Hand-over after the visit to the instrument maker

They make sample-preparation instruments and sell through dealers, who install and repair them in the laboratory. They want a bench-top nitrogen vortex evaporator. It concentrates eight solvent extracts at once in a heated water bath, each swirled by its own nitrogen jet. They expect 200 a year. It is a premium instrument: reliability and finish come before price.

- Tubes (given): glass, 150 mL, 42 mm across, 180 mm tall, with a 10 mm stem for the last millilitre. A 49 mm, 200 mL tube should fit too.
- Each tube stops by itself with 1 mL left.
- Samples can be watched during a run.
- Bath: 60 °C from 20 °C within 45 minutes, 90 °C at most. It runs unattended, so the heater must stop even if the controller fails. No burns from the outside.
- Nitrogen: 6 mm line, 6 bar, 9 bar at most; no more than 30 L/min in all. Opening the lid pauses it. The gas line must not fit the drain.
- Hexane, acetone and dichloromethane vapour leaves by the lab's 50 mm hose and stays out of the electrics.
- Bench space 500 x 500 mm, without plugs and hoses. A shelf hangs 560 mm above the bench. The storage cupboard is 340 mm high.
- 30 kg at most, dry.
- 230 V, 1000 W at most.
- The lid opens with one hand, 70 N at most, and stays where it is left. Open, it takes 100 N at its front edge; the display takes 50 N.
- IEC 61010-1 and 61010-2-010.
- Dealers change gas filter, valves and relays on site without emptying the bath.

The maker assembles and tests in house and has a small machine shop. Moulders, foundries, sheet-metal and welding shops, printing bureaus, glass and rubber firms, coaters and electronics assemblers are all within reach.

## Design

**Eight tubes in half a metre**

The tubes set the plan. Each needs a soft grip, because an empty one floats: it displaces about 163 mL, which lifts 1.6 N against 0.64 N of glass. The grip's fingers have their roots on a 58 mm circle, so I take a 65 mm pitch. One row of eight would be 7 x 65 + 49 = 504 mm long before any wall, and the bench gives 500. So I use two rows of four, 78 mm apart. The price is that the rear row stands straight behind the front one.

The dry parts go behind the bath. Beside it, their 155 mm would make the 400 mm body 555 mm wide. The bath takes the front 235 mm, and the body is 390 mm deep.

**A bath to look into**

A welded steel tank with a window needs a glass seal anyway and hides the sides. I choose four toughened panes, 5 mm thick, on a 3 mm stainless floor that carries heater, probe, float and drain. With 170 mm of water, a pane standing as a free cantilever sees 9810 x 0.17³/6 = 8 N m per metre, or 1.9 MPa. That is little for toughened glass. The floor stands on eight phenolic feet, so no weight hangs on the silicone joint. The deck above rests on two posts and the bulkhead, and only squeezes a 6 mm foam ring to 4 mm on the glass. A green lamp lights the bath from behind.

The panes get as hot as the water. A bent acrylic guard stands round them, 6.5 mm away in front and 27.5 mm at the sides.

The bath holds about 9 L. A 900 W tubular heater needs 9 x 4.19 x 40 / 0.9 = 1,680 s, or 28 minutes, to 60 °C without losses. Float and a 96 °C manual-reset cut-out sit in the coil circuit of a safety relay, so low water or overheating stops the heater without the controller. A separate limiter, its bulb tied to the element, opens the heater's live wire at 120 °C.

**Knowing when 1 mL is left**

A timer can't follow eight different samples, and weighing a tube in water measures mostly buoyancy. The stem invites a light beam. The tubes' cones sit in a stainless shelf, with an optical fork under each seat. With seats right above the stem, the 1 mL level would lie within the shelf's own thickness, and a beam just below it would stop at 0.8 mL. So the seats are 15.4 mm wide and lie 3.75 mm higher, and the beam crosses the foot of the cone, 22 mm above the tube's end. Below it the round end holds 0.134 mL, the stem 0.794 and the cone 0.072: 1.00 mL. Each fork is open at one side under a slot in the shelf, so that no air stays round the stem.

**Jets that swing away**

All eight nozzles ride on the lid, so one movement clears every tube. Two 10 mm stainless bars carry four each. At 45 degrees a jet passes 13 mm off the tube's middle and meets the wall about 15 mm under the rim, which makes the liquid swirl. The bars turn by hand from 30 to 50 degrees, held by an O-ring's friction. At 0.76 bar a 0.5 mm orifice should pass 2.7 L/min, 22 L/min for eight. The bare 1 mm capillary has four times the area and would break the 30 L/min limit at that pressure.

The eight 3 mm hoses cross the hinge along its axis, so they only twist, and run forward inside the hollow left arm.

**A lid that stays put**

I estimate 3.2 kg and 4.1 N m at the hinge, most when nearly closed. A gas strut 50 mm from the axis would need only 82 N, but its anchor would stand on the deck, where water and solvent run. I use friction. Disc springs press phenolic washers on both faces of each hinge lug with 780 N. Four faces at 9.3 mm radius give 780 x 4 x 0.0093 = 29 N m times the friction coefficient: 7.3 N m dry at 0.25, 4.4 wet at 0.15. Lifting takes (7.3 + 4.1)/0.241 = 47 N at the front edge and 55 N at a front knob. The red caps are the adjusting nuts.

At 104 degrees a heel on each arm lands on the hinge block, 6 to 11 mm behind the axis. A push of 100 N at the edge makes 24 N m, and the lid's weight adds about 1. Each heel takes 25/0.0086/2 = 1.45 kN. The 10 mm pin overhangs 4.5 mm to the middle of its bush: 1,450 x 4.5/98 = 67 MPa, and 29 MPa on the bush.

The lid plate is 10 mm clear polycarbonate, since it has screw holes 6 mm from its edge. An FEP film keeps the solvents off its underside. A hard coat for its top and edges isn't in the model yet and must be added.

**Vapour out, water out**

Air enters through the gap under the lid, 1 mm at the arms and 2 mm at the front, about 1,200 mm² with the notch over the sensor leads. The jets bring 1.3 m³/h. If the blower moves only 10, the rest enters at 2 m/s. Vapour leaves through slots behind the tubes into a welded stainless duct. The blower stands on the duct eye down, and the duct's floor falls 3 degrees to an 8 mm condensate pipe, so no liquid stays in the blower. It needs about 0.025 N m at 3,600 rpm, or 9 W, from a 19 W motor. Foam seals its inlet and outlet.

A stainless splash wall and a deck kerb separate the bath from the housing. An overfilled bath runs off at the front and sides.

**A display that folds**

The front is all window, so the 7-inch display stands on the rear housing. Upright it is too tall for the cupboard; it folds flat into a recess, and the lid knobs at 304 mm become the highest point. Spring-loaded washers hold it with an estimated 2.5 N m, while a 10 N touch at the top makes 1.1. A 50 N push from the front makes 5.5 N m, so the display folds back onto its stop, 27.5 mm behind the pivot, with 200 N; from behind, a toe with a lever of at least 6.5 mm takes up to 850 N. The lead runs along the pivot axis and only twists.

**Made two hundred at a time**

No mould pays at this volume.
- Base, deck, bands, rack, duct and shell are laser-cut, and bent where needed: 6061 for the base, 5052 for the welded deck and bands, 304 where it is wet, painted steel where it is dry. The deck's dowel holes are reamed after welding, so that the hinges line up.
- Arms, hinge blocks and gas manifold are milled from 6061.
- The top cover is milled from flame-retardant ABS. A vacuum-formed skin is accurate on one side only, and this cover squeezes seals with several faces.
- Exhaust port and side cover are sintered from PA12.
- Heater, valves, regulator, blower, power supply, display, couplings and tubes' forks are bought. Gas and drain couplings are of different series.

**Putting it together, and getting back in**

Dry units go on the bare base first, then lower band, tank, guard, bulkhead and controller. The deck closes the bath. Rack, arms and bars follow, then duct, shell, top cover with screen, and last the lid plate. Rack and heater guard lift out through the deck. A plastic door in the rear wall opens on the gas filter, main valve and relays. Filter, main valve and regulator stand on one steel plate, which is screwed to the base from above. The shell is screwed to the bulkhead's flanges from the sides, and to the base by two ears at the rear.

**Against the brief**

- Width 433 mm, depth 440 mm with the exhaust spigot and 483 mm over the rear feet, of 500 each way: met.
- Height 503 mm at the most as the lid opens, under a shelf at 560, and 304 mm folded, for a cupboard of 340: met.
- Mass 27.3 kg dry, of 30: met as drawn.
- Power: heater 900 W, and 63 W at 24 V, about 70 W from the mains. 970 W of 1000: met at the rated values, with 3% to spare, which the new blower may use up. With the usual +5% on the heater it is 1,015 W: missed. An 850 W heater must replace it: at +5% 893 W, with 70 and the new blower's 30 that makes 993, and 60 °C then takes 30 minutes without losses.
- 9 bar: coupling, filter, main valve and regulator are rated for 10. The hoses, and the channel valves should the regulator fail, are to be tested.
- Gas use 22 L/min at 0.76 bar: to be tested. The regulator reaches 6 bar, so the controller must cap its setting at 0.76 bar.
- Gas pause by a magnet and reed switch, through the controller: to be tested. Unlike couplings, a 7 mm plug for gas and an 11 mm socket at the drain: met.
- Stop at 1 mL: the beam lies at 1.00 mL, in a fork whose 17 mm bore clears the cone. Whether it reads through the cone's slope is to be tested.
- 150 mL tubes, 42 mm across in 50 mm holes and with the rim 6 mm under the bars: met. The 49 mm tube has 0.5 mm a side in its shelf, but its grip, its jet and the level at which it stops are to be tested: a cone of another slope sits higher or lower in the seat.
- Watching: met for the front row down to the sensor shelf; the forks hide most of each stem. The rear row shows mainly between the front tubes and through the lid. Whether that is enough is a question to the buyer.
- 60 °C in 45 minutes: 28 without losses, or 30 with the 850 W heater, to be tested. So is 90 °C, where evaporation may take most of the 850 W.
- Lid force 55 N, of 70: met, up to a friction coefficient of 0.35. Staying put: met dry. Wet, missed: 4.35 N m against 4.1 is a thin margin, and 0.1 mm of wear uses it up until the caps are tightened. A torsion spring at the hinge must carry half of the lid's moment, which leaves the brake about 2.1 N m to hold; room for it has to be found.
- 100 N on the lid, 50 N on the display: at a corner of the lid one heel may take the whole 2.9 kN. Its pin then sees 133 MPa and yields at about 240: met. The bush's 58 MPa must be checked against its maker's limit, and the display's pivots, 3.9 mm thick at their relief, worked out for the toe's 850 N. Proof loads are to be tested. With the bath empty, the push on the lid makes 50 N m about the rear feet. Under the body they would leave only about 265 N x 0.17 m = 45 N m against it, and the whole instrument could tip. So they stand 100 mm farther back, on two tongues of the base plate: 265 x 0.27 = 72 N m, or 61 with the rack and its tubes lifted out, about 30 N x 0.36 m. On the point of tipping each tongue carries 133 N at 83 mm: 11 N m, or 25 MPa.
- Heater stop without the controller: by the float at low water and by the cut-out at 96 °C, 6 K over the bath's limit; to be tested.
- Touch temperature and vapour capture: to be tested. The exhaust spigot is 50 mm across, like the lab's hose: met. Both standards: missed with this blower, the rest to be tested. The blower is not explosion-proof, so dilution of flammable vapour must be proved first. One certified for such vapour must replace it, with at most 30 W more, perhaps at the cost of a larger housing, and a flow switch must stop gas and heater when the draught fails. Blower, switch and lid spring together may add 2.7 kg; whether such a blower can be had within that is still to be checked.
- Service with a full bath: to be tested for the relays. The plug-in one stands behind the main valve and under the channel valves, with some 45 mm free for the hand; the solid-state one stands behind the filter, on two upright screws. Met for filter and valves. The filter's element comes out upward behind the door, with 62 mm free over its 38 mm bowl. Four of the eight channel valves lie beside the door's opening, and the upper screws of all eight lie above it. For them, and for the gas plate, top cover and shell come off. Screws under the base would mean tipping a full bath, so the shell's are at its sides and rear, and the gas plate's two are turned from above, with at least 9 mm free round the middle of each.
- Cost: not costed.

**Open points**

The model that follows has neither of these yet, and both hold up its release, since someone could be hurt:
- lid spring
- blower with flow switch

design.py (build123d, millimetres) builds the pieces and their assembly, and ends with product, the parts list, where each made piece names the folder of its shop programs. Its other words: bodies: what moves as one, the first standing still; joins: how the copies of a body hold; joints: a tree, each at 0 in the pose drawn; after: joints that move first; holds_by: the pair that keeps a setting, or hand, or load; flexible: thin and springy; stops: copies that meet at the end of a range; cables: drawn only; order: each copy with the way it comes from, and how far; show: about six seconds of the product at work; comes_out: pulls right out; carries: the load of its use; yearly: how many are made in a year; spec: the ratings, loads, sizes and flows of such a product; drives: what moves each axis. Part 1 of 4:

FILE: design.py
"""Eight-place nitrogen vortex evaporator. x to the right from the middle, y to the rear from the front face, z up from the bench."""
import math

from build123d import *


# ---------------------------------------------------------------- body
HALF_W, DEPTH, BATH_DEPTH, TOP, CORNER_R = 200, 390, 235, 276, 16
FOOT_H, BASE_T, BASE_INSET = 12, 8, 3
BASE_TOP = FOOT_H + BASE_T
FEET = [(s * 175, y) for y in (29, 470) for s in (-1, 1)]
TONGUE_X, TONGUE_END = 155, 483  # the base's two tongues carry the rear feet, so that a push on the open lid doesn't tip the instrument
BAND_T, FLANGE_T, FLANGE_W = 4, 3, 23
BAND_IN, FLANGE_TOP = HALF_W - BAND_T, BASE_TOP + FLANGE_T
LOWER_BAND_Z, LOWER_JOG = (49, 66), (102, 116)  # top edge left and right of the jog; where the jog runs
UPPER_BAND_Z, UPPER_JOG = (194, 207), (-102, -89)
DECK_TOP, DECK_T, STEP_Y, STEP_TOP = 235, 8, 199, 244
DECK_UNDER = DECK_TOP - DECK_T
MOUTH_X, MOUTH_Y = 157, (25, 199)  # the deck's opening
WINDOW_T, WINDOW_PLAY = 5, 0.5
DECK_KERB = (4, 6)  # thick and high: a spill runs off the deck at the front and sides, and not into the housing
KERB_TOP, SILL_H = DECK_TOP + DECK_KERB[1], 3  # over a sill at each end of the kerb, the top cover's two trays drain onto the deck
HATCH_X, HATCH_Y, HATCH_LAP, HATCH_T = 150, (72, 203), 14, 3  # the way to the heater, probe, float, cut-out and drain from below
HATCH_SCREWS = [(k * (HATCH_X + HATCH_LAP / 2), y) for y in (HATCH_Y[0] - HATCH_LAP / 2, HATCH_Y[1] + HATCH_LAP / 2) for k in (-1, 0, 1)]
WEEP_HOLES = [(HATCH_X - 10, y) for y in (HATCH_Y[0] + 10, HATCH_Y[1] - 10)]  # far from the heater's terminals

# ---------------------------------------------------------------- bath
TANK_X, TANK_Y, PANE_T, SEAL_T = 163, (16, 210), 5, 2
FLOOR_TOP, FLOOR_T = 45, 3
FLOOR_UNDER = FLOOR_TOP - FLOOR_T
PANE_Z = FLOOR_TOP + SEAL_T
GASKET_T, GASKET_GAP = 6, 4  # the dry foam on the panes, free and squeezed: it takes up 1 mm more or less of glass
PANE_H = DECK_UNDER - GASKET_GAP - PANE_Z
KERB_T, KERB_INSET, KERB_GAP = 5, PANE_T + SEAL_T, 0.5  # the square bar inside the panes, and the gap that its butt weld closes
TANK_POSTS = [(s * 181, y) for y in (55, 205) for s in (-1, 1)]
TANK_PROPS, PROP_SEAT = [(s * 60, y) for y in (TANK_Y[0] + PANE_T / 2, TANK_Y[1]) for s in (-1, 1)], 10  # under the long panes
DECK_POSTS, POST_D, POST_THREAD = [(s * 170, 27) for s in (-1, 1)], 6, 10
HEATER_AT, HEATER_LEGS, HEATER_LENGTH, HEATER_D, HEATER_UP = (-130, 103), 26, 250, 7, 7
BULB_X, BULB_D, BULB_LENGTH, BULB_ANGLE, TIE_W = -35, 4, 70, 15, 4.6  # the limiter's bulb lies against the heater's front leg
BULB_OFF = Vector((HEATER_D + BULB_D) / 2, 0).rotate(Axis.Z, BULB_ANGLE)
PROBE_AT, FLOAT_AT, DRAIN_AT, CAPILLARY_AT, CUTOUT_AT, TANK_EARTH_AT = (65, 180), (0, 180), (90, 160), (-60, HEATER_AT[1]), (20, 145), (-50, 190)
CUTOUT_PITCH, DRAIN_Z, PORT_D, PORT_SINK = 24, 33, 12.3, 16.3
BAND_EARTH_AT, WIRE_CLIPS, CLIP_REACH, CLIP_DROP = (-90, 219), [(-24, 165), (-92, 124)], 9, 4.5  # the lower band's earth stud; where the heater's wires are clipped
DRAIN_BORE, DRAIN_HOSE_D, DRAIN_HOSE_X, EAR_CLIP_W = 8, 12, (DRAIN_AT[0] + 11.5, HALF_W - 11.5), 7  # the drain's hose
FLOOR_PORTS = [*[(HEATER_AT[0], HEATER_AT[1] + s * HEATER_LEGS / 2) for s in (-1, 1)], PROBE_AT, FLOAT_AT, CAPILLARY_AT]
GUARD_X, GUARD_Y = MOUTH_X - 4, (29, 197)  # lifts out through the deck's mouth
GUARD_TOP, RACK_T = 58, 1.5
RACK_X, RACK_Y, RACK_TOP = 148, (27, 197), 222  # RACK_X: inside the ends
RACK_MID = sum(RACK_Y) / 2
SENSOR_SHELF_Z, SHELF_Z, TAB_HOLE = 85.75, (165, 204), 8
RACK_HOLE_Y = [RACK_MID - 60, RACK_MID, RACK_MID + 60]
RACK_SCREW_Z = [SENSOR_SHELF_Z - RACK_T + TAB_HOLE, *[z - TAB_HOLE for z in SHELF_Z]]
RACK_FEET_Y = [RACK_MID - 70, RACK_MID + 70]
TUBE_PITCH, TUBE_ROWS, TUBE_D, TUBE_H, TUBE_Z = 65, (64, 142), 42, 180, 59
TUBE_X = [(i - 1.5) * TUBE_PITCH for i in range(4)]
TUBES = [(x, y) for y in TUBE_ROWS for x in TUBE_X]
SHELF_HOLE, SEAT_D, SEAT_SINK, SHELF_DRAIN_Y = 50, 15.43, 17.43, 44  # SHELF_HOLE also takes the 49 mm tube of 200 mL
MAT_T, MAT_GRIP, FINGERS, FINGER_ROOT, FINGER_SLIT = 1.5, 1.5, 8, 58, 3
SENSOR_SCREWS = [(a * 10, b * 26) for a in (-1, 1) for b in (-1, 1)]
SENSOR_TOP, SENSOR_SIZE, FORK_SIZE = SENSOR_SHELF_Z - RACK_T, (28, 62, 12), (23, 30, 8)
FORK_BORE, FORK_VENT, FORK_VENT_OFF = 17, (7, 17), 14  # each fork is open at one side, under a slot in the shelf, so that no air stays round the stem
STRAP_Y, STRAP_W, STRAP_TOP, STRAP_SCREW_Z = 116, 44, 241, 214
STRAP_SCREW_Y = [STRAP_Y - 13, STRAP_Y + 13]
LAMP_X, LAMP_Z, LAMP_SCREWS = 155, (62, 192), [(-140, 180), (140, 180)]
SIDE_Y, SIDE_Z, SIDE_OUT, PLUG_Z = (47, 211), (144, 235), 218, 217
SIDE_SCREW_Y = [62, STRAP_Y - 20, STRAP_Y + 20, 196]
SIDE_COVER_SCREWS = [(210, 70), (210, 188)]

# ---------------------------------------------------------------- lid
PIVOT_Y, PIVOT_Z, LID_OPEN = 241, 261, 104
ARM_IN, ARM_Z, PLATE_REAR, PLATE_TONGUE = 155, (236, 266), 212, 220
ARM_MID = (ARM_IN + HALF_W) / 2
LINER_T = 0.25  # the film under the lid plate
LID_SEAT = ARM_Z[1] - LINER_T
EAR_X, LUG_X, LUG_R, PIN_D, BUSH_LENGTH = (176.5, 184.5), (186, 192), 12.5, 10, 5
BRAKE_WASHER_T = LUG_X[0] - EAR_X[1]
RING_X, RING_WEB = (LUG_X[1] + BRAKE_WASHER_T, HALF_W), 2
BRAKE_SPRINGS, BRAKE_STACK, BRAKE_SPRING_D, BRAKE_SPRING_T = 3, 3.4, 20, 0.9  # in series, and as fitted; the ring's cup is deeper than their free 4.35
BRAKE_SPRING_H, STACK_X = BRAKE_STACK / BRAKE_SPRINGS, RING_X[0] + RING_WEB
CAP_X, CAP_D = (STACK_X + BRAKE_STACK, 210.5), 20
PIN_JOURNAL, PIN_END, PIN_SQUARE, SQUARE_FROM = CAP_X[0] - 0.7 - EAR_X[0], CAP_X[0] + 7.1 - EAR_X[0], 7.5, RING_X[0] - 0.5 - EAR_X[0]
CAP_THREAD, CAP_LOCK, CAP_BAR = 8.2, 4, 60  # thread's depth, set screw's height, angle of the tommy bar's hole
BLOCK_SCREWS, BLOCK_DOWELS, DOWEL_D, DOWEL_LENGTH = [(174, 208), (174, 226)], [(188, 205), (162, 228)], 4, 12  # the dowels hold a block square within 0.1 degree
DOWEL_SLOT = (DOWEL_D + 2, DOWEL_D + 0.03)  # a block's seat for its rear dowel, along and across the line to the front one
KNOBS, KNOB_WASHER_T = [(s * 178.5, y) for y in (34, 166) for s in (-1, 1)], 1
STRIP_Y, STRIP_T, STRIP_SUNK, STRIP_SCREW_X = 6, 8, 1.7, (-140, 0, 140)
STRIP_GAP, STRIP_SLOT = 1.2, 1.4  # at each end, and in the outer screw holes: the strip grows more than the plate when warm
ARM_COVER_T, ARM_COVER_Y = 2, {-1: (20, 188), 1: (20, 52)}
ARM_COVER_SCREWS = {-1: [(-ARM_MID + a, y) for y in (28, 160) for a in (-16, 16)], 1: [(ARM_MID + a, 28) for a in (-16, 16)]}
MAGNET_AT, REED_AT, PAD_Y = (ARM_MID, 41), (ARM_MID, 49), 11  # the reed lies beside the magnet's axis, where the field runs along it
BAR_Y, BAR_Z, BAR_D, BAR_ENDS, BAR_RANGE = (76, 154), 250, 10, (-163, 212), (-15, 5)
BAR_PLAY, CLIP_X, BAR_SEAL_X, KNOB_SET_X, KNOB_BORE, STOP_R, STOP_D, STOP_OUT = 0.08, ARM_IN - 1.1, 190, 208, 13, 8.5, 2.5, 2
BAR_LAND = 14  # so much of the right arm's bore bears: a bar can lie 0.3 degree askew in it
KNOB_COLLAR = 6
JET, NOZZLE_D, NOZZLE_BORE, NOZZLE_TIP, NOZZLE_BACK, NOZZLE_LEG, NOZZLE_R = 45, 3, 1, 24, 14, 18, 6
NOZZLE_X = [x + 13 for x in TUBE_X]  # off the tube's middle: the jet swirls, and meets the wall 4 to 20 under the rim over the bar's range
HOSE_BEHIND, HOSE_Z, HOSE_PITCH = 20, 249.2, 3.2  # where the hoses leave the left arm
VENT_X, VENT_T, VENT_SLOTS, VENT_PITCH = 153, 1, 27, 11
VENT_FOOT, VENT_KNEE, VENT_REAR = (199.5, 235.5), (212.5, 263.5), 227.5
VENT_SCREWS = [(s * 100, 219.3) for s in (-1, 1)]
HOSE_SEAL_D, HOSE_SEAL_T, BUNDLE, BUNDLE_Z = 24, 1.5, (6.6, 12.8), PIVOT_Z - 1  # where the eight hoses enter the left arm

# ---------------------------------------------------------------- rear housing and screen
SHELL_T, SHELL_TOP, BULKHEAD_T = 1.5, 230, 2
BULKHEAD_REAR = BATH_DEPTH + BULKHEAD_T
SHELL_EARS, SHELL_SIDES = [(s * 182, 398) for s in (-1, 1)], [(245, 85), (245, 175)]  # x and y on the base's tongues; y and z on the bulkhead's flanges
SHELL_NUT_X = HALF_W - SHELL_T - 0.3 - BULKHEAD_T
COVER_SCREWS = [(-80, 380), (80, 380)]
BULKHEAD_SCREWS = [(x, 247) for x in (-150, -50, 50, 140)]
GROMMETS = [(-182, 190), (181, 211), (-18, 34), (165, 34)]  # lamp; sensors; heater; probe, float and capillary
RECESS_X, RECESS_Y, RECESS_Z, RECESS_FLOOR_T, NOTCH_Y, NOTCH_R, COVER_WALL = 102, 279, 253, 6, 265, 8, 4
NOTCH_BLEND, NOSE_Y, CHEEK_X = 12, 227, ARM_IN - 1  # the blend under a red cap is tighter, to clear the arm's heel
WALL_REAR, WALL_TOP, SEAL_W = VENT_REAR + SHELL_T, TOP - COVER_WALL - 0.5, 8  # the splash wall between bath and housing, and the foam behind it
BROW_Y, BROW_Z, TONGUE_Y, TRAY_X = WALL_REAR + GASKET_GAP, 267.5, BATH_DEPTH + 3.5, BAND_IN + 0.4  # the top cover's faces that press the foam; its brow slides over the hoses
SEAT_X, SEAT_R = HALF_W - 1.2, 1.5  # a tongue seal ends behind a thin lip
HOSE_SLOT = (247.5, 252.5)  # its end and its lower edge
SCREEN_PIVOT, SCREEN_TILT, SCREEN_RANGE = (295.5, 266), 24, (-21, 67)
SCREEN_W, SCREEN_H, SCREEN_T, SCREEN_BEVEL, LIT_SIZE, LIT_UP, GLASS_T = 188, 121, 21, 8, (154, 91), 55, 2
SCREEN_MID = (SCREEN_H - SCREEN_T) / 2
YOKE_T, YOKE_IN, SCREEN_LEAD_X, SCREEN_PLUG_X = 2, SCREEN_W / 2 + 1.5, 70, -50  # from its gland to its plug the lead runs along the screen's axis, so that it only twists
LEAD_SLOT_X = (SCREEN_LEAD_X - 8, SCREEN_LEAD_X + 4)  # wider on the side that the lead bends to
LEAD_CHANNEL_X, LEAD_CHANNEL_Y, LEAD_CHANNEL_Z = (SCREEN_PLUG_X - 6, SCREEN_LEAD_X + 6), -3, -6  # its ends, its wall and its floor, behind the glass
TOE_T, TOE_TILT = 4, math.radians(SCREEN_TILT + SCREEN_RANGE[0])  # a toe on the case meets the yoke 3 degrees short of upright, clear of the open lid
TOE_DOWN = (SCREEN_PIVOT[1] - RECESS_Z - YOKE_T + (SCREEN_T / 2 - TOE_T) * math.sin(TOE_TILT)) / math.cos(TOE_TILT)
GLAND_AT, GLAND_D, GLAND_PITCH = (SCREEN_LEAD_X, 299), 12, 1.5  # EN 62444 M12 x 1.5, for the screen's lead
SCREEN_PIN_D, SCREEN_PIN_THREAD, SCREEN_PIN_RELIEF, SCREEN_SPRING_H = 8, 8, 1.5, 0.75
SCREEN_SHOULDER = YOKE_IN + YOKE_T + 2 * SCREEN_SPRING_H - SCREEN_W / 2
YOKE_STUDS = [(s * 84, y) for y in (290, 315) for s in (-1, 1)]
PANEL_AT, PANEL_SIZE, INLET_AT, AUX_AT, GAS_INLET_AT = (306, 103), (94, 126), (319, 103), (283, 140), (365, 40)  # y and z on the right wall
PANEL_SCREWS = [(PANEL_AT[0] + a * 41, PANEL_AT[1] + b * 57) for a in (-1, 1) for b in (-1, 1)]
INLET_PITCH = 74
INLET_SCREWS = [(INLET_AT[0], INLET_AT[1] + s * INLET_PITCH / 2) for s in (-1, 1)]

BLOWER_AT, BLOWER_H, OUTLET_X, OUTLET_W, OUTLET_Y = (0, 312, 180), 33, -19, 56, 376  # its eye faces down and its motor hangs from above: no liquid stays in it
BLOWER_EARS, BLOWER_EAR_T, BLOWER_EYE, BLOWER_GAP = [(-38, -38), (38, 38)], 4, 58, 3.7  # the gap: a stud's flange, a nut and a washer
EXHAUST_Z = BLOWER_AT[2] + BLOWER_H / 2
EXHAUST_SCREWS = [(OUTLET_X + a * 40, EXHAUST_Z + b * 20) for a in (-1, 1) for b in (-1, 1)]
EXHAUST_T, EXHAUST_GAP = 4, 3.5
FOAM_T = 5  # the blower's two seals, squeezed by 26 and 30%, and the two tongue seals, by 26% on the band and 30% on the deck
DUCT_SCREWS, DUCT_EARS, DUCT_X, DUCT_LAND, DUCT_T = [(-125, 215), (125, 215)], [(-64, 208), (64, 208)], 49, 4, 1  # DUCT_X: inside the sides
DUCT_TOP, DUCT_END, DUCT_LOW = BLOWER_AT[2] - BLOWER_GAP, 357, 152
DUCT_FLOOR = [(DUCT_END, DUCT_LOW), (BULKHEAD_REAR + DUCT_T, DUCT_LOW + 6), (BULKHEAD_REAR + DUCT_T, 242.5), (WALL_REAR, 242.5)]  # the inner faces; the floor falls 3 degrees to the drain
DUCT_ROOF = [(WALL_REAR, 259.5), (247, 259.5), (261, 245), (261, DUCT_TOP - DUCT_T), (DUCT_END, DUCT_TOP - DUCT_T), (DUCT_END, DUCT_LOW - 6)]
PIPE_D, PIPE_BORE, PIPE_LENGTH = 8, 6, 52  # the condensate's way out, for a hose that hangs down into a bottle
PIPE_Z = DUCT_LOW + PIPE_BORE / 2
EARTH_AT, BASE_EARTH_AT, SHELL_EARTH_AT, PANEL_EARTH_AT = (32, 85), (160, 300), (368, 100), (286, 70)
AIR_SLOT, AIR_PITCH, AIR_ROWS = (36, 3), 10, [((-146, 58), 3), ((120, 58), 9), ((100, 190), 13), ((-120, 190), 9)]
DOOR_AT, DOOR_SIZE, DOOR_OPENING = (-30, 84), (188, 112), (160, 100)  # x and z on the rear wall: the way to the gas filter, valves and relays
DOOR_SCREWS = [(DOOR_AT[0] + a * 87, DOOR_AT[1] + b * 36) for a in (-1, 1) for b in (-1, 1)]
LIMITER_AT, LIMITER_SIZE = (100, 368, 100), (40, 36, 40)  # the middle of its rear face
LIMITER_SCREWS = [(x, LIMITER_AT[1] - 9) for x in (LIMITER_AT[0] - 12, LIMITER_AT[0] + 12)]
BOARD_AT, BOARD_SIZE, BOARD_T, STANDOFF = (122, 115), (120, 100), 1.6, 10
BOARD_HOLES = [(a * 55, b * 45) for a in (-1, 1) for b in (-1, 1)]
BOARD_POSTS = [(BOARD_AT[0] - u, BOARD_AT[1] + v) for u, v in BOARD_HOLES]
BOARD_Y = BATH_DEPTH + STANDOFF
SOCKETS = {"regulator": (42, -43), "main valve": (30, -43), "pressure": (19, -43), "relay": (8, -43), "supply": (-4, -43), "aux": (-16, -43), "probe": (-27, -43), "float": (-38, -43), "safety": (-47, -43),
           "lamp": (45, 43), "blower": (33, 43), "screen": (18, 43), "forks": (-21, 43), "lid": (-44, 43), **{f"valve {k + 1}": (52, (k - 3.5) * 9) for k in range(8)}}
SUPPLY_AT, RELAY_AT, SAFETY_AT = (75, 303), (-18, 301), (-88, 301)
SUPPLY_SCREWS = [(SUPPLY_AT[0] + a, SUPPLY_AT[1]) for a in (-39, 39)]
RELAY_SCREWS = [(RELAY_AT[0], RELAY_AT[1] + a) for a in (-24, 24)]
SAFETY_SCREWS = [(SAFETY_AT[0] + a, SAFETY_AT[1]) for a in (-36, 36)]
GAS_Y, GAS_Z, FILTER_X, MAIN_VALVE_X, REGULATOR_AT = 358, 34, -18, -87, (-158, 346)
GAS_FLOOR, GAS_PLATE_SCREWS = BASE_TOP + BULKHEAD_T, [(-118, 341), (-62, 341)]  # the gas plate's top, and where it is screwed on from above
GAS_SCREWS = [(FILTER_X - 18, GAS_Y), (FILTER_X + 18, GAS_Y), (MAIN_VALVE_X - 8, GAS_Y), (MAIN_VALVE_X + 8, GAS_Y), (REGULATOR_AT[0] - 14, REGULATOR_AT[1]), (REGULATOR_AT[0] + 14, REGULATOR_AT[1])]
MANIFOLD_AT, MANIFOLD_SIZE = (-118, 260, 112), (148, 25, 32)  # the middle of its lower front edge
GALLERY, GALLERY_D, OUTLET_BACK, VALVE_UP, VALVE_PITCH = (10, 14), 8, 19, 17, 16
VALVE_X = [(k - 3.5) * VALVE_PITCH for k in range(8)]
VALVE_SCREWS = [(5, 11.5), (-5, -11.5)]
MANIFOLD_SCREWS, MANIFOLD_FEED = [(-48, 26), (48, 26)], REGULATOR_AT[0] - MANIFOLD_AT[0]
BRACKET_SCREWS = [(-135, 275), (-65, 275)]
G18, G18_PITCH = 9.73, 0.907  # ISO 228 G1/8

COARSE = {3: 0.5, 4: 0.7, 5: 0.8, 6: 1.0, G18: G18_PITCH, GLAND_D: GLAND_PITCH}
CLINCH_HOLE = {3: 4.2, 4: 5.4, 5: 6.4}
UP, DOWN, RIGHT, LEFT, REAR, FRONT = (0, 0, 1), (0, 0, -1), (1, 0, 0), (-1, 0, 0), (0, 1, 0), (0, -1, 0)
ADD, CUT = Mode.ADD, Mode.SUBTRACT
FROM_BASE = (Align.CENTER, Align.CENTER, Align.MIN)
PLAN, SIDE, FACE = Plane.XY, Plane.YZ, Plane.XZ  # sketches in (x, y), (y, z) and (x, z)


# ================================================================ features
def outline(corners):
    """A sketch from its corners (u, v) or (u, v, radius)."""
    points, runs = [Vector(c[0], c[1]) for c in corners], []
    for k, (p, c) in enumerate(zip(points, corners)):
        back, on = (points[k - 1] - p).normalized(), (points[(k + 1) % len(points)] - p).normalized()
        r, half = c[2] if len(c) > 2 else 0, math.radians(back.get_angle(on)) / 2
        runs.append([p + back * (r / math.tan(half)), p + (back + on).normalized() * (r / math.sin(half) - r), p + on * (r / math.tan(half))] if r else [p])
    edges = []
    for run, after in zip(runs, runs[1:] + runs[:1]):
        edges += [Edge.make_three_point_arc(*run)] if len(run) == 3 else []
        edges += [Edge.make_line(run[-1], after[0])] if (after[0] - run[-1]).length > 1e-6 else []
    return Face(Wire(edges))


def rectangle(us, vs, r=0):
    return outline([(us[0], vs[0], r), (us[1], vs[0], r), (us[1], vs[1], r), (us[0], vs[1], r)])


def about(middle, size):
    return middle - size / 2, middle + size / 2


def prism(plane, sketch, span, mode=ADD):
    """Extrudes a sketch over a span of the remaining product axis."""
    way = Vector(*map(abs, plane.z_dir))
    extrude(Pos(way * min(span)) * (plane * sketch), abs(span[1] - span[0]), dir=way, mode=mode)


def block(xs, ys, zs, r=0, mode=ADD):
    prism(PLAN, rectangle(xs, ys, r), zs, mode)


def pegs(points, way, d, length, mode=ADD):
    with Locations(*[Plane(p, z_dir=way) for p in points]):
        Cylinder(d / 2, length, align=FROM_BASE, mode=mode)


def holes(points, way, d, depth):
    pegs(points, way, d, depth, CUT)


def tapped(points, way, d, depth):
    """Blind threads, drilled two pitches deeper."""
    holes(points, way, d, depth)
    holes(points, way, round(d - COARSE[d], 1), depth + 2 * COARSE[d])


def countersinks(points, way, d):
    with Locations(*[Plane(p, z_dir=way) for p in points]):
        Cone(d / 2, 0, d / 2, align=FROM_BASE, mode=CUT)


def turned(profile, mode=ADD):
    """Revolves corners (radius, z) about z."""
    revolve(FACE * outline(profile), Axis.Z, mode=mode)


def hexagon(flats, span, mode=ADD):
    r = flats / math.sqrt(3)
    prism(PLAN, outline([(r * math.cos(k * math.pi / 3), r * math.sin(k * math.pi / 3)) for k in range(6)]), span, mode)


def at_x(x, points):
    return [(x, y, z) for y, z in points]


def at_y(y, points):
    return [(x, y, z) for x, z in points]


def at_z(z, points):
    return [(x, y, z) for x, y in points]


def bent(path, t, r):
    """The section of a bent sheet: path is one face's corners, the metal lies to its left, r is the inside radius."""
    points = [Vector(*p) for p in path]
    ways = [(b - a).normalized() for a, b in zip(points, points[1:])]
    lefts = [Vector(-w.Y, w.X) for w in ways]
    near, far = [path[0]], [tuple(points[0] + lefts[0] * t)[:2]]
    for p, a, b, m, n in zip(points[1:], ways, ways[1:], lefts, lefts[1:]):
        inward, q = a.cross(b).Z > 0, p + (m + n) * (t / (1 + m.dot(n)))
        near.append((p.X, p.Y, r + t * inward))
        far.append((q.X, q.Y, r + t * (not inward)))
    return outline([*near, path[-1], tuple(points[-1] + lefts[-1] * t)[:2], *far[::-1]])


def flange(plane, corner, wall, leg, span, t):
    """Bends a flange of inside radius t from a wall's edge, with a relief at each end. wall: the way from the outer corner into the wall; leg: to the flange's end."""
    c, w, end = Vector(*corner), Vector(*wall), Vector(*leg)
    thick = end.normalized() * t
    strip = lambda length: outline([tuple(p)[:2] for p in (c, c + w * length, c + w * length + thick, c + thick)])
    prism(plane, strip(2 * t), span, CUT)
    for relief in ((span[0] - t, span[0]), (span[1], span[1] + t)):
        prism(plane, strip(3 * t), relief, CUT)
    path = [tuple(p)[:2] for p in (c + w * 3 * t, c, c + end)]
    prism(plane, bent(path if w.cross(end).Z < 0 else path[::-1], t, t), span)


def bath_wall(inset, t):
    """The U that runs round the bath, inset from the outside."""
    x = HALF_W - inset
    return bent([(-x, BATH_DEPTH - 0.2), (-x, inset), (x, inset), (x, BATH_DEPTH - 0.2)], t, CORNER_R - inset - t)


def bath_plan(inset, rear):
    x, r = HALF_W - inset, CORNER_R - inset
    return outline([(-x, rear), (-x, inset, r), (x, inset, r), (x, rear)])


def tank_plan(inset, r=0):
    """Inset from the outside of the panes."""
    return rectangle((inset - TANK_X, TANK_X - inset), (TANK_Y[0] + inset, TANK_Y[1] - inset), r)


def lid_plan():
    x = ARM_IN - 5
    return outline([(-HALF_W, 0, CORNER_R), (HALF_W, 0, CORNER_R), (HALF_W, PLATE_REAR, 1), (x, PLATE_REAR, 4.5), (x, PLATE_TONGUE, 2), (-x, PLATE_TONGUE, 2), (-x, PLATE_REAR, 4.5), (-HALF_W, PLATE_REAR, 1)])


def duct_mouth():
    return rectangle(about(0, 2 * DUCT_X - 2), (DUCT_FLOOR[-1][1] + 1, DUCT_ROOF[0][1] - 1.5), 3)


def air_slots(rows, y, t):
    """Rows ((x, z), count) of upright slots through a rear wall whose outer face lies at y."""
    with BuildSketch(FACE.offset(-y)) as slots:
        for middle, count in rows:
            with Locations(middle):
                with GridLocations(AIR_PITCH, 1, count, 1):
                    SlotOverall(*AIR_SLOT, rotation=90)
    extrude(slots.sketch, amount=t, mode=CUT)


def bar_point(along, across=0):
    """(y, z) from a nozzle bar's axis: along the jet, and square to it toward the top."""
    c, s = math.cos(math.radians(JET)), math.sin(math.radians(JET))
    return -along * c - across * s, -along * s + across * c


# ================================================================ base and bath
def make_base_plate():
    x, rear = HALF_W - BASE_INSET, DEPTH - BASE_INSET
    with BuildPart() as part:
        prism(PLAN, outline([(-x, BASE_INSET, CORNER_R - BASE_INSET), (x, BASE_INSET, CORNER_R - BASE_INSET), (x, TONGUE_END, 12), (TONGUE_X, TONGUE_END, 12), (TONGUE_X, rear, 8),
                             (-TONGUE_X, rear, 8), (-TONGUE_X, TONGUE_END, 12), (-x, TONGUE_END, 12)]), (0, BASE_T))
        block((-HATCH_X, HATCH_X), HATCH_Y, (0, BASE_T), 8, CUT)
        for d, points in ((6, FEET), (5, TANK_POSTS), (4, TANK_PROPS + BULKHEAD_SCREWS + RELAY_SCREWS + SAFETY_SCREWS + LIMITER_SCREWS + HATCH_SCREWS + SHELL_EARS + GAS_PLATE_SCREWS + [BASE_EARTH_AT])):  # tapped
            holes(at_z(0, points), UP, d, BASE_T)
        holes(at_z(0, BRACKET_SCREWS), UP, 4.5, BASE_T)
        holes(at_z(0, GAS_SCREWS), UP, 9, BASE_T)  # room for the screw heads under the gas plate
        holes(at_z(0, SUPPLY_SCREWS), UP, 3.4, BASE_T)
    return part.part


def make_floor_hatch():  # insulating, under the heater's terminals
    with BuildPart() as part:
        block((-HATCH_X - HATCH_LAP, HATCH_X + HATCH_LAP), (HATCH_Y[0] - HATCH_LAP, HATCH_Y[1] + HATCH_LAP), (0, HATCH_T), 7)
        holes(at_z(0, HATCH_SCREWS), UP, 5, HATCH_T)
        holes(at_z(0, WEEP_HOLES), UP, 3, HATCH_T)
    return part.part


def make_lower_band():
    (low, high), (x0, x1) = LOWER_BAND_Z, LOWER_JOG
    with BuildPart() as part:
        prism(PLAN, bath_wall(0, BAND_T), (BASE_TOP, high))
        prism(FACE, outline([(-HALF_W, low), (x0, low, 8), (x1, high, 8), (x1 + 10, high), (x1 + 10, high + 5), (-HALF_W, high + 5)]), (0, BATH_DEPTH), CUT)
        holes([(HALF_W, DRAIN_AT[1], DRAIN_Z)], LEFT, 14.5, BAND_T)  # drain coupling
    return part.part


def make_band_flange():
    x, y = BAND_IN - FLANGE_W, BAND_T + FLANGE_W
    with BuildPart() as part:
        prism(PLAN, bath_plan(BAND_T, BATH_DEPTH - 1), (0, FLANGE_T))
        block((-x, x), (y, HATCH_Y[1]), (0, FLANGE_T), 10, CUT)
        block((BAND_IN - 8, HALF_W + 5), about(DRAIN_AT[1], 30), (0, FLANGE_T), 3, CUT)  # room for the drain coupling's nut
        holes(at_z(0, TANK_POSTS), UP, 5.5, FLANGE_T)
        holes(at_z(0, TANK_PROPS), UP, 4.5, FLANGE_T)
        holes(at_z(0, [BAND_EARTH_AT]), UP, 4, FLANGE_T)
    return part.part


def make_upper_band():
    (low, high), (x0, x1) = UPPER_BAND_Z, UPPER_JOG
    with BuildPart() as part:
        prism(PLAN, bath_wall(0, BAND_T), (low, STEP_TOP))
        block((-HALF_W, HALF_W), (0, STEP_Y), (DECK_TOP, STEP_TOP), mode=CUT)
        prism(FACE, outline([(HALF_W, high), (x1, high, 8), (x0, low, 8), (x0 - 10, low), (x0 - 10, low - 5), (HALF_W, low - 5)]), (0, BATH_DEPTH), CUT)
        prism(SIDE, rectangle(about(STRAP_Y, 31), about(PLUG_Z, 9), 1), (BAND_IN, HALF_W), CUT)  # sensor socket
        holes([(HALF_W, y, PLUG_Z) for y in SIDE_SCREW_Y], LEFT, 3, BAND_T)
    return part.part


def make_deck():
    (front, rear) = BLOCK_SCREWS
    with BuildPart() as part:
        prism(PLAN, bath_plan(BAND_T, BATH_DEPTH), (0, DECK_T))
        block((-MOUTH_X, MOUTH_X), MOUTH_Y, (0, DECK_T), 5, CUT)
        holes([(s * front[0], front[1], 0) for s in (-1, 1)], UP, 5, DECK_T)
        holes([(s * rear[0], rear[1], 0) for s in (-1, 1)], UP, 5.5, DECK_T)
        holes([(s * x, y, 0) for s in (-1, 1) for x, y in BLOCK_DOWELS], UP, DOWEL_D, DECK_T)  # H7
        holes(at_z(0, DUCT_SCREWS), UP, 4, DECK_T)
        holes(at_z(0, DECK_POSTS), UP, 3.4, DECK_T)
        countersinks(at_z(DECK_T, DECK_POSTS), DOWN, 6.8)  # under the lid's arms
    return part.part


def make_deck_kerb():  # from sill to sill; welded along its rear face and dressed flush
    with BuildPart() as part:
        block((-CHEEK_X, CHEEK_X), (-DECK_KERB[0], 0), (0, DECK_KERB[1]))
    return part.part


def make_deck_post():  # carries the deck's front, so that the glass doesn't
    h = DECK_UNDER - FLOOR_TOP
    with BuildPart() as part:
        pegs([(0, 0, 0)], UP, POST_D, h)
        tapped([(0, 0, 0)], UP, 3, POST_THREAD)
        tapped([(0, 0, h)], DOWN, 3, POST_THREAD)
    return part.part


def make_window_guard():
    top = DECK_UNDER - 2 * WINDOW_PLAY
    with BuildPart() as part:
        prism(PLAN, bath_wall(BAND_T + WINDOW_PLAY, WINDOW_T), (FLANGE_TOP, top))
        prism(SIDE, rectangle(about(DRAIN_AT[1], 30), (0, 47), 4), (0, HALF_W), CUT)  # over the drain coupling
        prism(SIDE, rectangle(about(STRAP_Y, 36), (PLUG_Z - 7, TOP), 3), (0, HALF_W), CUT)  # round the sensor socket
    return part.part


def make_tank_floor():
    with BuildPart() as part:
        prism(PLAN, bath_plan(BAND_T + WINDOW_T + 2 * WINDOW_PLAY, BATH_DEPTH - 3), (0, FLOOR_T))
        holes(at_z(0, TANK_POSTS), UP, 5.5, FLOOR_T)
        holes(at_z(0, DECK_POSTS), UP, 3.4, FLOOR_T)
        holes(at_z(0, FLOOR_PORTS + [DRAIN_AT]), UP, PORT_D, FLOOR_T)
        countersinks(at_z(FLOOR_T, [DRAIN_AT]), DOWN, PORT_SINK)
    return part.part


def make_tank_kerb():  # the panes are clamped to it over shims while their silicone cures, and it keeps a spilt heavy solvent off that joint
    with BuildPart() as part:
        prism(PLAN, tank_plan(KERB_INSET, 2 * KERB_T), (0, KERB_T))
        prism(PLAN, tank_plan(KERB_INSET + KERB_T, KERB_T), (0, KERB_T), CUT)
        block(about(0, KERB_GAP), (RACK_MID, DEPTH), (0, KERB_T), mode=CUT)
    return part.part


def make_tank_spacer():  # keeps the bath's heat from the base
    h = FLOOR_UNDER - FLANGE_TOP
    with BuildPart() as part:
        turned([(2.75, 0), (7, 0), (7, h - 0.5), (6.5, h), (2.75, h)])
    return part.part


def make_tank_prop():  # the floor stands on it; its sunk screw holds the lower band's flange
    h = FLOOR_UNDER - FLANGE_TOP
    with BuildPart() as part:
        turned([(2.25, 0), (7, 0), (7, h - 0.5), (6.5, h), (4.25, h), (4.25, PROP_SEAT), (2.25, PROP_SEAT)])
    return part.part


def make_tank_gasket():  # sticks to the deck and only presses on the panes, with about 150 N
    with BuildPart() as part:
        prism(PLAN, tank_plan(-2, 2), (-GASKET_T, 0))
        prism(PLAN, tank_plan(PANE_T + 1, 1), (-GASKET_T, 0), CUT)
    return part.part


def make_heater_guard():
    (front, rear), x = GUARD_Y, GUARD_X
    with BuildPart() as part:
        prism(SIDE, bent([(rear, FLOOR_TOP), (rear, GUARD_TOP), (front, GUARD_TOP), (front, FLOOR_TOP)], RACK_T, RACK_T), (-x, x))
        for s in (-1, 1):  # its legs stand inside the kerb, which keeps it off the glass
            block((s * (x - 4.5), s * x), GUARD_Y, (FLOOR_TOP, FLOOR_TOP + KERB_T + 1), mode=CUT)
        with BuildSketch(PLAN.offset(GUARD_TOP)):
            with Locations((0, sum(TUBE_ROWS) / 2)):
                with GridLocations(TUBE_PITCH, TUBE_ROWS[1] - TUBE_ROWS[0], 4, 2):
                    RectangleRounded(40, 50, 3)
            with Locations(*[(s * (RACK_X + RACK_T / 2), y) for s in (-1, 1) for y in RACK_FEET_Y]):  # the rack's feet
                Rectangle(2.2, 11)
            with Locations(FLOAT_AT):
                Circle(10.5)
            with Locations(PROBE_AT):
                Circle(4)
        extrude(amount=-RACK_T, mode=CUT)
    return part.part


def rack_end(right):
    """Stands in y and z, from x = 0."""
    with BuildPart() as part:
        prism(SIDE, outline([(RACK_Y[0], GUARD_TOP), (RACK_Y[1], GUARD_TOP), (RACK_Y[1], RACK_TOP, 4), (RACK_Y[0], RACK_TOP, 4)]), (0, RACK_T))
        for y in RACK_FEET_Y:
            prism(SIDE, outline([(y - 5, GUARD_TOP), (y - 5, GUARD_TOP - 2), (y - 3, GUARD_TOP - 5), (y + 3, GUARD_TOP - 5), (y + 5, GUARD_TOP - 2), (y + 5, GUARD_TOP)]), (0, RACK_T))
        with BuildSketch(SIDE):
            with Locations((RACK_MID, 110)):
                with GridLocations(64, 1, 2, 1):
                    SlotOverall(90, 19, rotation=90)
            with Locations(*[(y, z) for y in RACK_HOLE_Y for z in (*RACK_SCREW_Z, 98, 107, 141)]):  # shelf heights for the other tube sizes
                Circle(1.7)
            if right:
                with Locations((STRAP_Y, 72)):  # the sensor leads pass here
                    RectangleRounded(26, 12, 3)
                with Locations(*[(y, STRAP_SCREW_Z) for y in STRAP_SCREW_Y]):
                    Circle(CLINCH_HOLE[3] / 2)
        extrude(amount=RACK_T, mode=CUT)
    return part.part


def make_left_rack_end():
    return rack_end(False)


def make_right_rack_end():
    return rack_end(True)


def shelf(tabs):
    """A shelf with its top at z = 0, a lip front and rear, and a tab for two clinch nuts at each end: up (1) or down (-1)."""
    root = -RACK_T if tabs > 0 else 0
    prism(SIDE, bent([(RACK_Y[1], -9), (RACK_Y[1], 0), (RACK_Y[0], 0), (RACK_Y[0], -9)], RACK_T, RACK_T), (-RACK_X, RACK_X))
    for s in (-1, 1):
        flange(FACE, (s * RACK_X, root), (-s, 0), (0, tabs * 13), (RACK_Y[0] + 12, RACK_Y[1] - 12), RACK_T)
        holes([(s * RACK_X, y, root + tabs * TAB_HOLE) for y in RACK_HOLE_Y[::2]], (-s, 0, 0), CLINCH_HOLE[3], RACK_T)


def make_tube_shelf():
    with BuildPart() as part:
        shelf(-1)
        holes(at_z(0, TUBES), DOWN, SHELF_HOLE, RACK_T)
        holes([(k * TUBE_PITCH, y, 0) for k in range(-2, 3) for y in (SHELF_DRAIN_Y, sum(TUBE_ROWS) - SHELF_DRAIN_Y)], DOWN, 3, RACK_T)
    return part.part


def make_top_shelf():  # its holes leave the mat's fingers free
    with BuildPart() as part:
        shelf(-1)
        holes(at_z(0, TUBES), DOWN, FINGER_ROOT, RACK_T)
    return part.part


def make_grip_mat():  # eight fingers of 0.4 N centre a tube; it turns them over at 5 N and slides at 3, while an empty one floats with 1 and the rack lifts at 9
    with BuildPart() as part:
        block((8 - RACK_X, RACK_X - 8), (RACK_Y[0] + 5, RACK_Y[1] - 15), (0, MAT_T), 5)
        with BuildSketch(PLAN):
            with Locations(*TUBES):
                Circle((TUBE_D - MAT_GRIP) / 2)
                with PolarLocations(FINGER_ROOT / 2 - 6, FINGERS, 180 / FINGERS):
                    SlotOverall(12, FINGER_SLIT)
        extrude(amount=MAT_T, mode=CUT)
    return part.part


def make_sensor_shelf():
    with BuildPart() as part:
        shelf(1)
        holes(at_z(0, TUBES), DOWN, SEAT_D, RACK_T)  # the tubes' cones sit here
        countersinks(at_z(0, TUBES), DOWN, SEAT_SINK)  # leads the stem in
        with BuildSketch(PLAN):  # the air from the forks rises here
            with Locations(*[(x + FORK_VENT_OFF * (1 if y == TUBE_ROWS[0] else -1), y) for x, y in TUBES]):
                RectangleRounded(*FORK_VENT, 2)
        extrude(amount=-RACK_T, mode=CUT)
        holes([(x, sum(TUBE_ROWS) / 2, 0) for x in TUBE_X], DOWN, 3, RACK_T)
        holes([(x + a, y + b, 0) for x, y in TUBES for a, b in SENSOR_SCREWS], DOWN, 3.4, RACK_T)
    return part.part


def make_lead_strap():
    x = RACK_X - RACK_T
    with BuildPart() as part:
        prism(FACE, bent([(209, STRAP_TOP), (x, STRAP_TOP), (x, SHELF_Z[1] + 3)], RACK_T, 3), about(STRAP_Y, STRAP_W))
        holes([(x, y, STRAP_SCREW_Z) for y in STRAP_SCREW_Y], RIGHT, 3.4, RACK_T)
    return part.part


def make_sensor_body():
    (w, l, h), (fork_w, fork_l, fork_h) = SENSOR_SIZE, FORK_SIZE
    with BuildPart() as part:
        block(about(0, w), about(0, l), (-h, 0), 3)
        block(about(0, fork_w + 0.2), about(0, fork_l + 0.2), (-fork_h, 0), 3.5, CUT)
        block(about(0, 4), (0, l), (-6, 0), mode=CUT)  # the lead's groove
        block((0, w), about(0, FORK_BORE), (-fork_h, 0), mode=CUT)  # open to the bath, like the fork
        holes([(0, 0, 0)], DOWN, FORK_BORE, h)
        holes(at_z(0, SENSOR_SCREWS), DOWN, 3, h)
    return part.part


def make_side_plate():
    ys = (SIDE_Y[0] + 3, SIDE_Y[1] - 3)
    with BuildPart() as part:
        prism(FACE, bent([(HALF_W, PLUG_Z + 9), (HALF_W, SIDE_Z[0] + 2), (SIDE_OUT - 3, SIDE_Z[0] + 2)], SHELL_T, SHELL_T), ys)
        prism(SIDE, rectangle(about(STRAP_Y, 31), about(PLUG_Z, 9), 1), (HALF_W, SIDE_OUT), CUT)
        holes([(HALF_W, y, PLUG_Z) for y in SIDE_SCREW_Y], RIGHT, 3.4, SHELL_T)
        holes(at_z(SIDE_Z[0] + 2, SIDE_COVER_SCREWS), UP, CLINCH_HOLE[3], SHELL_T)
    return part.part


def make_side_cover():
    (bottom, top), wall, fall = SIDE_Z, 2, 9
    with BuildPart() as part:
        prism(FACE, outline([(HALF_W, bottom), (SIDE_OUT, bottom, 1), (SIDE_OUT, top - fall, 1), (HALF_W, top)]), SIDE_Y)
        prism(FACE, outline([(HALF_W, bottom + wall), (SIDE_OUT - wall, bottom + wall), (SIDE_OUT - wall, top - fall - 1.2), (HALF_W, top - 2.2)]), (SIDE_Y[0] + wall, SIDE_Y[1] - wall), CUT)
        block((HALF_W - 5, 210), about(STRAP_Y, 28), (top - 10, top), 2, CUT)  # the leads drop in here
        holes(at_z(bottom, SIDE_COVER_SCREWS), UP, 3.4, wall)
    return part.part


# ================================================================ rear housing
def make_bulkhead():
    t, x, rear = BULKHEAD_T, HALF_W - SHELL_T - 0.3, BULKHEAD_REAR
    with BuildPart() as part:
        block((-x, x), (BATH_DEPTH, rear), (BASE_TOP, DECK_UNDER))
        flange(SIDE, (BATH_DEPTH, BASE_TOP), (0, 1), (19, 0), (-180, 180), t)
        flange(SIDE, (rear, DECK_UNDER), (0, -1), (-21, 0), (-187, 187), t)
        for s in (-1, 1):
            flange(PLAN, (s * x, BATH_DEPTH), (-s, 0), (0, 17), (BASE_TOP + 32, DECK_UNDER - 32), t)
            holes([(s * BLOCK_SCREWS[1][0], BLOCK_SCREWS[1][1], DECK_UNDER)], DOWN, CLINCH_HOLE[5], t)
            holes(at_x(s * x, SHELL_SIDES), (-s, 0, 0), CLINCH_HOLE[4], t)
        holes(at_z(BASE_TOP, BULKHEAD_SCREWS), UP, 4.5, t)
        holes(at_y(rear, GROMMETS), FRONT, 12, t)
        holes(at_y(rear, [EARTH_AT]), FRONT, 4, t)
        holes(at_y(rear, DUCT_EARS), FRONT, CLINCH_HOLE[4], t)
        holes(at_y(rear, BOARD_POSTS), FRONT, 4.2, t)
        holes(at_y(rear, LAMP_SCREWS), FRONT, 3.4, t)
    return part.part

def make_shell():
    t, gap = SHELL_T, 38
    with BuildPart() as part:
        prism(PLAN, bent([(HALF_W, BATH_DEPTH), (HALF_W, DEPTH), (-HALF_W, DEPTH), (-HALF_W, BATH_DEPTH)], t, t), (BASE_TOP, SHELL_TOP))
        for z, way in ((BASE_TOP, 1), (SHELL_TOP, -1)):  # each flange ends in a small relief
            flange(SIDE, (DEPTH, z), (0, way), (-18, 0), (gap - HALF_W, HALF_W - gap), t)
            for s in (-1, 1):
                flange(FACE, (s * HALF_W, z), (0, way), (-s * 18, 0), (258, DEPTH - gap), t)
        for s, (x, y) in zip((-1, 1), SHELL_EARS):  # an ear on each of the base's tongues
            flange(SIDE, (DEPTH - t, BASE_TOP), (0, 1), (16, 0), about(x, 18), t)
            holes([(x, y, BASE_TOP)], UP, 4.5, t)
            holes(at_x(s * HALF_W, SHELL_SIDES), (-s, 0, 0), 4.5, t)
        holes(at_z(SHELL_TOP, COVER_SCREWS), DOWN, CLINCH_HOLE[4], t)
        prism(SIDE, rectangle(about(PANEL_AT[0], 70), about(PANEL_AT[1], 102), 4), (0, HALF_W), CUT)
        holes(at_x(HALF_W, PANEL_SCREWS), LEFT, CLINCH_HOLE[3], t)
        holes(at_x(HALF_W, [SHELL_EARTH_AT]), LEFT, 4, t)
        holes(at_x(HALF_W, [GAS_INLET_AT]), LEFT, 14.5, t)
        prism(FACE, rectangle(about(OUTLET_X, OUTLET_W + 7), about(EXHAUST_Z, BLOWER_H + 7), 2), (DEPTH - t, DEPTH), CUT)
        prism(FACE, rectangle(about(DOOR_AT[0], DOOR_OPENING[0]), about(DOOR_AT[1], DOOR_OPENING[1]), 4), (DEPTH - t, DEPTH), CUT)
        holes(at_y(DEPTH, EXHAUST_SCREWS + DOOR_SCREWS), FRONT, CLINCH_HOLE[3], t)
        holes(at_y(DEPTH, [(0, PIPE_Z), LIMITER_AT[::2]]), FRONT, 10, t)  # the condensate's pipe and the limiter's reset button
        air_slots(AIR_ROWS, DEPTH, t)  # for the supply and the valves, in below and out above
    return part.part


def make_service_panel():
    with BuildPart() as part:
        prism(SIDE, rectangle(about(PANEL_AT[0], PANEL_SIZE[0]), about(PANEL_AT[1], PANEL_SIZE[1]), 6), (0, SHELL_T))
        prism(SIDE, rectangle(about(INLET_AT[0], 28.5), about(INLET_AT[1], 61), 2), (0, SHELL_T), CUT)  # IEC 60320 C14 module
        holes(at_x(0, INLET_SCREWS), RIGHT, CLINCH_HOLE[3], SHELL_T)
        holes(at_x(0, [PANEL_EARTH_AT]), RIGHT, 4, SHELL_T)
        holes(at_x(0, [AUX_AT]), RIGHT, 8.2, SHELL_T)
        holes(at_x(0, PANEL_SCREWS), RIGHT, 3.4, SHELL_T)
    return part.part


def make_service_door():  # insulating, so that it comes off without an earth wire
    with BuildPart() as part:
        prism(FACE, rectangle(about(DOOR_AT[0], DOOR_SIZE[0]), about(DOOR_AT[1], DOOR_SIZE[1]), 6), (0, HATCH_T))
        holes(at_y(0, DOOR_SCREWS), REAR, 3.8, HATCH_T)
        air_slots([((DOOR_AT[0], AIR_ROWS[0][0][1]), 15)], HATCH_T, HATCH_T)
    return part.part


def make_top_cover():  # slides forward, under the red caps and onto its seals; its nose overhangs the splash wall
    wall, cheek, front, ceiling, floor = COVER_WALL, CHEEK_X, BROW_Y, TOP - COVER_WALL, RECESS_Z - RECESS_FLOOR_T
    inner, rear, pier, ledge = HALF_W - wall, DEPTH - wall, RECESS_X + wall, STEP_TOP - 0.2
    with BuildPart() as part:
        prism(PLAN, outline([(-HALF_W, NOSE_Y), (HALF_W, NOSE_Y), (HALF_W, DEPTH, 3), (-HALF_W, DEPTH, 3)]), (SHELL_TOP, TOP))
        block((-RECESS_X, RECESS_X), (RECESS_Y, DEPTH + 20), (RECESS_Z, TOP), 3.5, CUT)  # the screen folds in here
        for s in (-1, 1):
            prism(SIDE, outline([(0, ledge), (NOTCH_Y, ledge, NOTCH_BLEND), (NOTCH_Y, TOP), (0, TOP)]), (s * ARM_MID, s * HALF_W), CUT)  # room for the lid's arm
            block((s * cheek, s * TRAY_X), (0, NOTCH_Y), (DECK_TOP - 0.2, TOP), 5.5, CUT)  # a closed tray round the hinge block; its floor is the tongue that holds the front down
            block((s * cheek, s * HALF_W), (0, NOTCH_Y), (TOP - NOTCH_R, TOP), mode=CUT)
            prism(SIDE, outline([(NOTCH_Y, TOP - NOTCH_R), (NOTCH_Y, TOP, NOTCH_R), (NOTCH_Y + NOTCH_R, TOP), (NOTCH_Y + NOTCH_R, TOP + 1), (NOTCH_Y - 1, TOP + 1), (NOTCH_Y - 1, TOP - NOTCH_R)]), (s * cheek, s * HALF_W), CUT)
            block((s * cheek, s * HALF_W), (0, BATH_DEPTH + 0.3), (SHELL_TOP, TOP), mode=CUT)
        # the seals' seats
        block((-cheek, cheek), (0, front), (SHELL_TOP, ceiling), mode=CUT)
        prism(FACE, rectangle((-SEAT_X, SEAT_X), (0, KERB_TOP + 0.3), SEAT_R), (0, TONGUE_Y), CUT)
        # hollowed from below
        prism(PLAN, outline([(wall - cheek, 200), (cheek - wall, 200), (cheek - wall, 275, 7), (inner, 275, 7), (inner, rear, 7), (-inner, rear, 7), (-inner, 275, 7), (wall - cheek, 275, 7)]), (SHELL_TOP, floor), CUT)
        block((wall - cheek, cheek - wall), (200, RECESS_Y - wall), (floor, BROW_Z), 7, CUT)
        prism(PLAN, outline([(wall - cheek, front + wall, 7), (cheek - wall, front + wall, 7), (cheek - wall, 275, 7), (inner, 275, 7), (inner, rear, 7), (pier, rear, 7), (pier, RECESS_Y - wall, 7),
                             (-pier, RECESS_Y - wall, 7), (-pier, rear, 7), (-inner, rear, 7), (-inner, 275, 7), (wall - cheek, 275, 7)]), (floor, ceiling), CUT)
        block((-cheek, wall - cheek), (0, HOSE_SLOT[0]), (HOSE_SLOT[1], BROW_Z), mode=CUT)  # slides over the hoses, which come in along the lid's axis
        for x, y in COVER_SCREWS:
            prism(PLAN, outline([(x - 15, rear), (x - 8, rear, 7), (x - 8, y - 9, 7), (x + 8, y - 9, 7), (x + 8, rear, 7), (x + 15, rear), (x + 15, rear + 1), (x - 15, rear + 1)]), (SHELL_TOP, floor))
        holes(at_z(RECESS_Z, COVER_SCREWS), DOWN, 4.5, RECESS_Z - SHELL_TOP)
        holes(at_z(RECESS_Z, COVER_SCREWS), DOWN, 8, 17)
        holes(at_z(RECESS_Z, YOKE_STUDS), DOWN, 3.4, RECESS_FLOOR_T)
        holes(at_z(RECESS_Z, [GLAND_AT]), DOWN, GLAND_D, RECESS_FLOOR_T)  # tapped
    return part.part


def make_splash_wall():  # the bath's rear wall above the deck; the duct is welded to it all round, so it is the duct's dam too
    with BuildPart() as part:
        prism(FACE, rectangle((-CHEEK_X, CHEEK_X), (DECK_TOP, WALL_TOP)), (VENT_REAR, WALL_REAR))
        prism(FACE, duct_mouth(), (VENT_REAR, WALL_REAR), CUT)
    return part.part


def make_cover_seal():  # stands on the deck's kerb, behind the splash wall; with the tongue seals it pushes back with about 60 N
    with BuildPart() as part:
        prism(FACE, rectangle((-CHEEK_X, CHEEK_X), (KERB_TOP, WALL_TOP), 0.5), (0, GASKET_T))
        prism(FACE, rectangle((SEAL_W - CHEEK_X, CHEEK_X - SEAL_W), (0, WALL_TOP - SEAL_W), 2), (0, GASKET_T), CUT)
    return part.part


def make_tongue_seal():  # closes a tray of the top cover against the rear of kerb, deck and upper band
    x, top = CHEEK_X - SEAL_W, KERB_TOP + 0.4
    with BuildPart() as part:
        prism(FACE, outline([(x, SHELL_TOP), (SEAT_X, SHELL_TOP), (SEAT_X, top, SEAT_R), (BAND_IN, top), (BAND_IN, DECK_TOP), (CHEEK_X, DECK_TOP), (CHEEK_X, top), (x, top)]), about(0, FOAM_T))
    return part.part


def make_hose_seal():  # turns with the left arm, grips the hoses and covers the top cover's slot
    with BuildPart() as part:
        pegs([(0, 0, 0)], RIGHT, HOSE_SEAL_D, HOSE_SEAL_T)
        prism(SIDE, rectangle(about(0, BUNDLE[0]), about(BUNDLE_Z - PIVOT_Z, BUNDLE[1]), 1.5), (0, HOSE_SEAL_T), CUT)
    return part.part


def make_vent_strip():
    slope = Vector(0, *VENT_KNEE) - Vector(0, *VENT_FOOT)
    with BuildPart() as part:
        prism(SIDE, bent([(VENT_REAR - 0.5, VENT_KNEE[1]), VENT_KNEE, VENT_FOOT], VENT_T, VENT_T), (-VENT_X, VENT_X))
        with BuildSketch(Plane((0, *VENT_FOOT), x_dir=RIGHT, z_dir=Vector(RIGHT).cross(slope))):
            with Locations((0, 17)):
                with GridLocations(VENT_PITCH, 1, VENT_SLOTS, 1):
                    SlotOverall(19, 4, rotation=90)
        extrude(amount=-VENT_T, mode=CUT)
        holes(at_z(VENT_KNEE[1], VENT_SCREWS), DOWN, 3.4, VENT_T)
    return part.part


def make_vapour_trough():  # behind the vent strip
    t, x, front, top = SHELL_T, VENT_X - 0.5, VENT_FOOT[0] + 3, VENT_KNEE[1] - VENT_T
    with BuildPart() as part:
        prism(SIDE, bent([(front, DECK_TOP), (VENT_REAR, DECK_TOP), (VENT_REAR, top)], t, t), (-x, x))
        for u, _ in VENT_SCREWS:
            s = math.copysign(1, u)
            flange(FACE, (s * x, DECK_TOP), (-s, 0), (0, 24), (front, VENT_REAR - 6), t)
            flange(SIDE, (VENT_REAR, top), (0, -1), (-13, 0), about(u, 14), t)
        prism(SIDE, outline([(front, DECK_TOP + 4), (front + 9.5, DECK_TOP + 24), (front, DECK_TOP + 24)]), (-x, x), CUT)
        prism(FACE, duct_mouth(), (VENT_REAR - t, VENT_REAR), CUT)
        holes(at_z(top, VENT_SCREWS), DOWN, CLINCH_HOLE[3], t)
        holes(at_z(DECK_TOP, DUCT_SCREWS), UP, 4.5, t)
    return part.part


def make_duct_floor():  # its ears are screwed to the bulkhead
    with BuildPart() as part:
        prism(SIDE, bent(DUCT_FLOOR, DUCT_T, DUCT_T), about(0, 2 * (DUCT_X + DUCT_LAND)))
        (left, z), (right, _) = DUCT_EARS
        prism(FACE, rectangle((left - 8, right + 8), about(z, 18), 3), (BULKHEAD_REAR, BULKHEAD_REAR + DUCT_T))
        with BuildSketch(FACE.offset(-BULKHEAD_REAR)):
            with Locations(*DUCT_EARS):
                SlotOverall(7, 4.5, rotation=90)
        extrude(amount=-DUCT_T, mode=CUT)
    return part.part


def make_duct_roof():  # the blower stands on it
    with BuildPart() as part:
        prism(SIDE, bent(DUCT_ROOF, DUCT_T, DUCT_T), about(0, 2 * (DUCT_X + DUCT_LAND)))
        holes([(*BLOWER_AT[:2], DUCT_TOP)], DOWN, BLOWER_EYE, DUCT_T)
        holes([(0, DUCT_END, PIPE_Z)], REAR, PIPE_BORE, DUCT_T)
    return part.part


def make_duct_side():  # stands between floor and roof
    (low, foot, brow, mouth), (lip, top, shoulder, neck, end, _), inside, outside = DUCT_FLOOR, DUCT_ROOF, DUCT_T, 2 * DUCT_T
    with BuildPart() as part:
        prism(SIDE, outline([low, (*foot, inside), (*brow, outside), mouth, lip, (*top, inside), (*shoulder, inside), (*neck, outside), (*end, inside)]), (0, DUCT_T))
    return part.part


def make_duct_pipe():
    with BuildPart() as part:
        turned([(PIPE_BORE / 2, 0), (PIPE_D / 2, 0), (PIPE_D / 2, PIPE_LENGTH), (PIPE_BORE / 2, PIPE_LENGTH)])
    return part.part
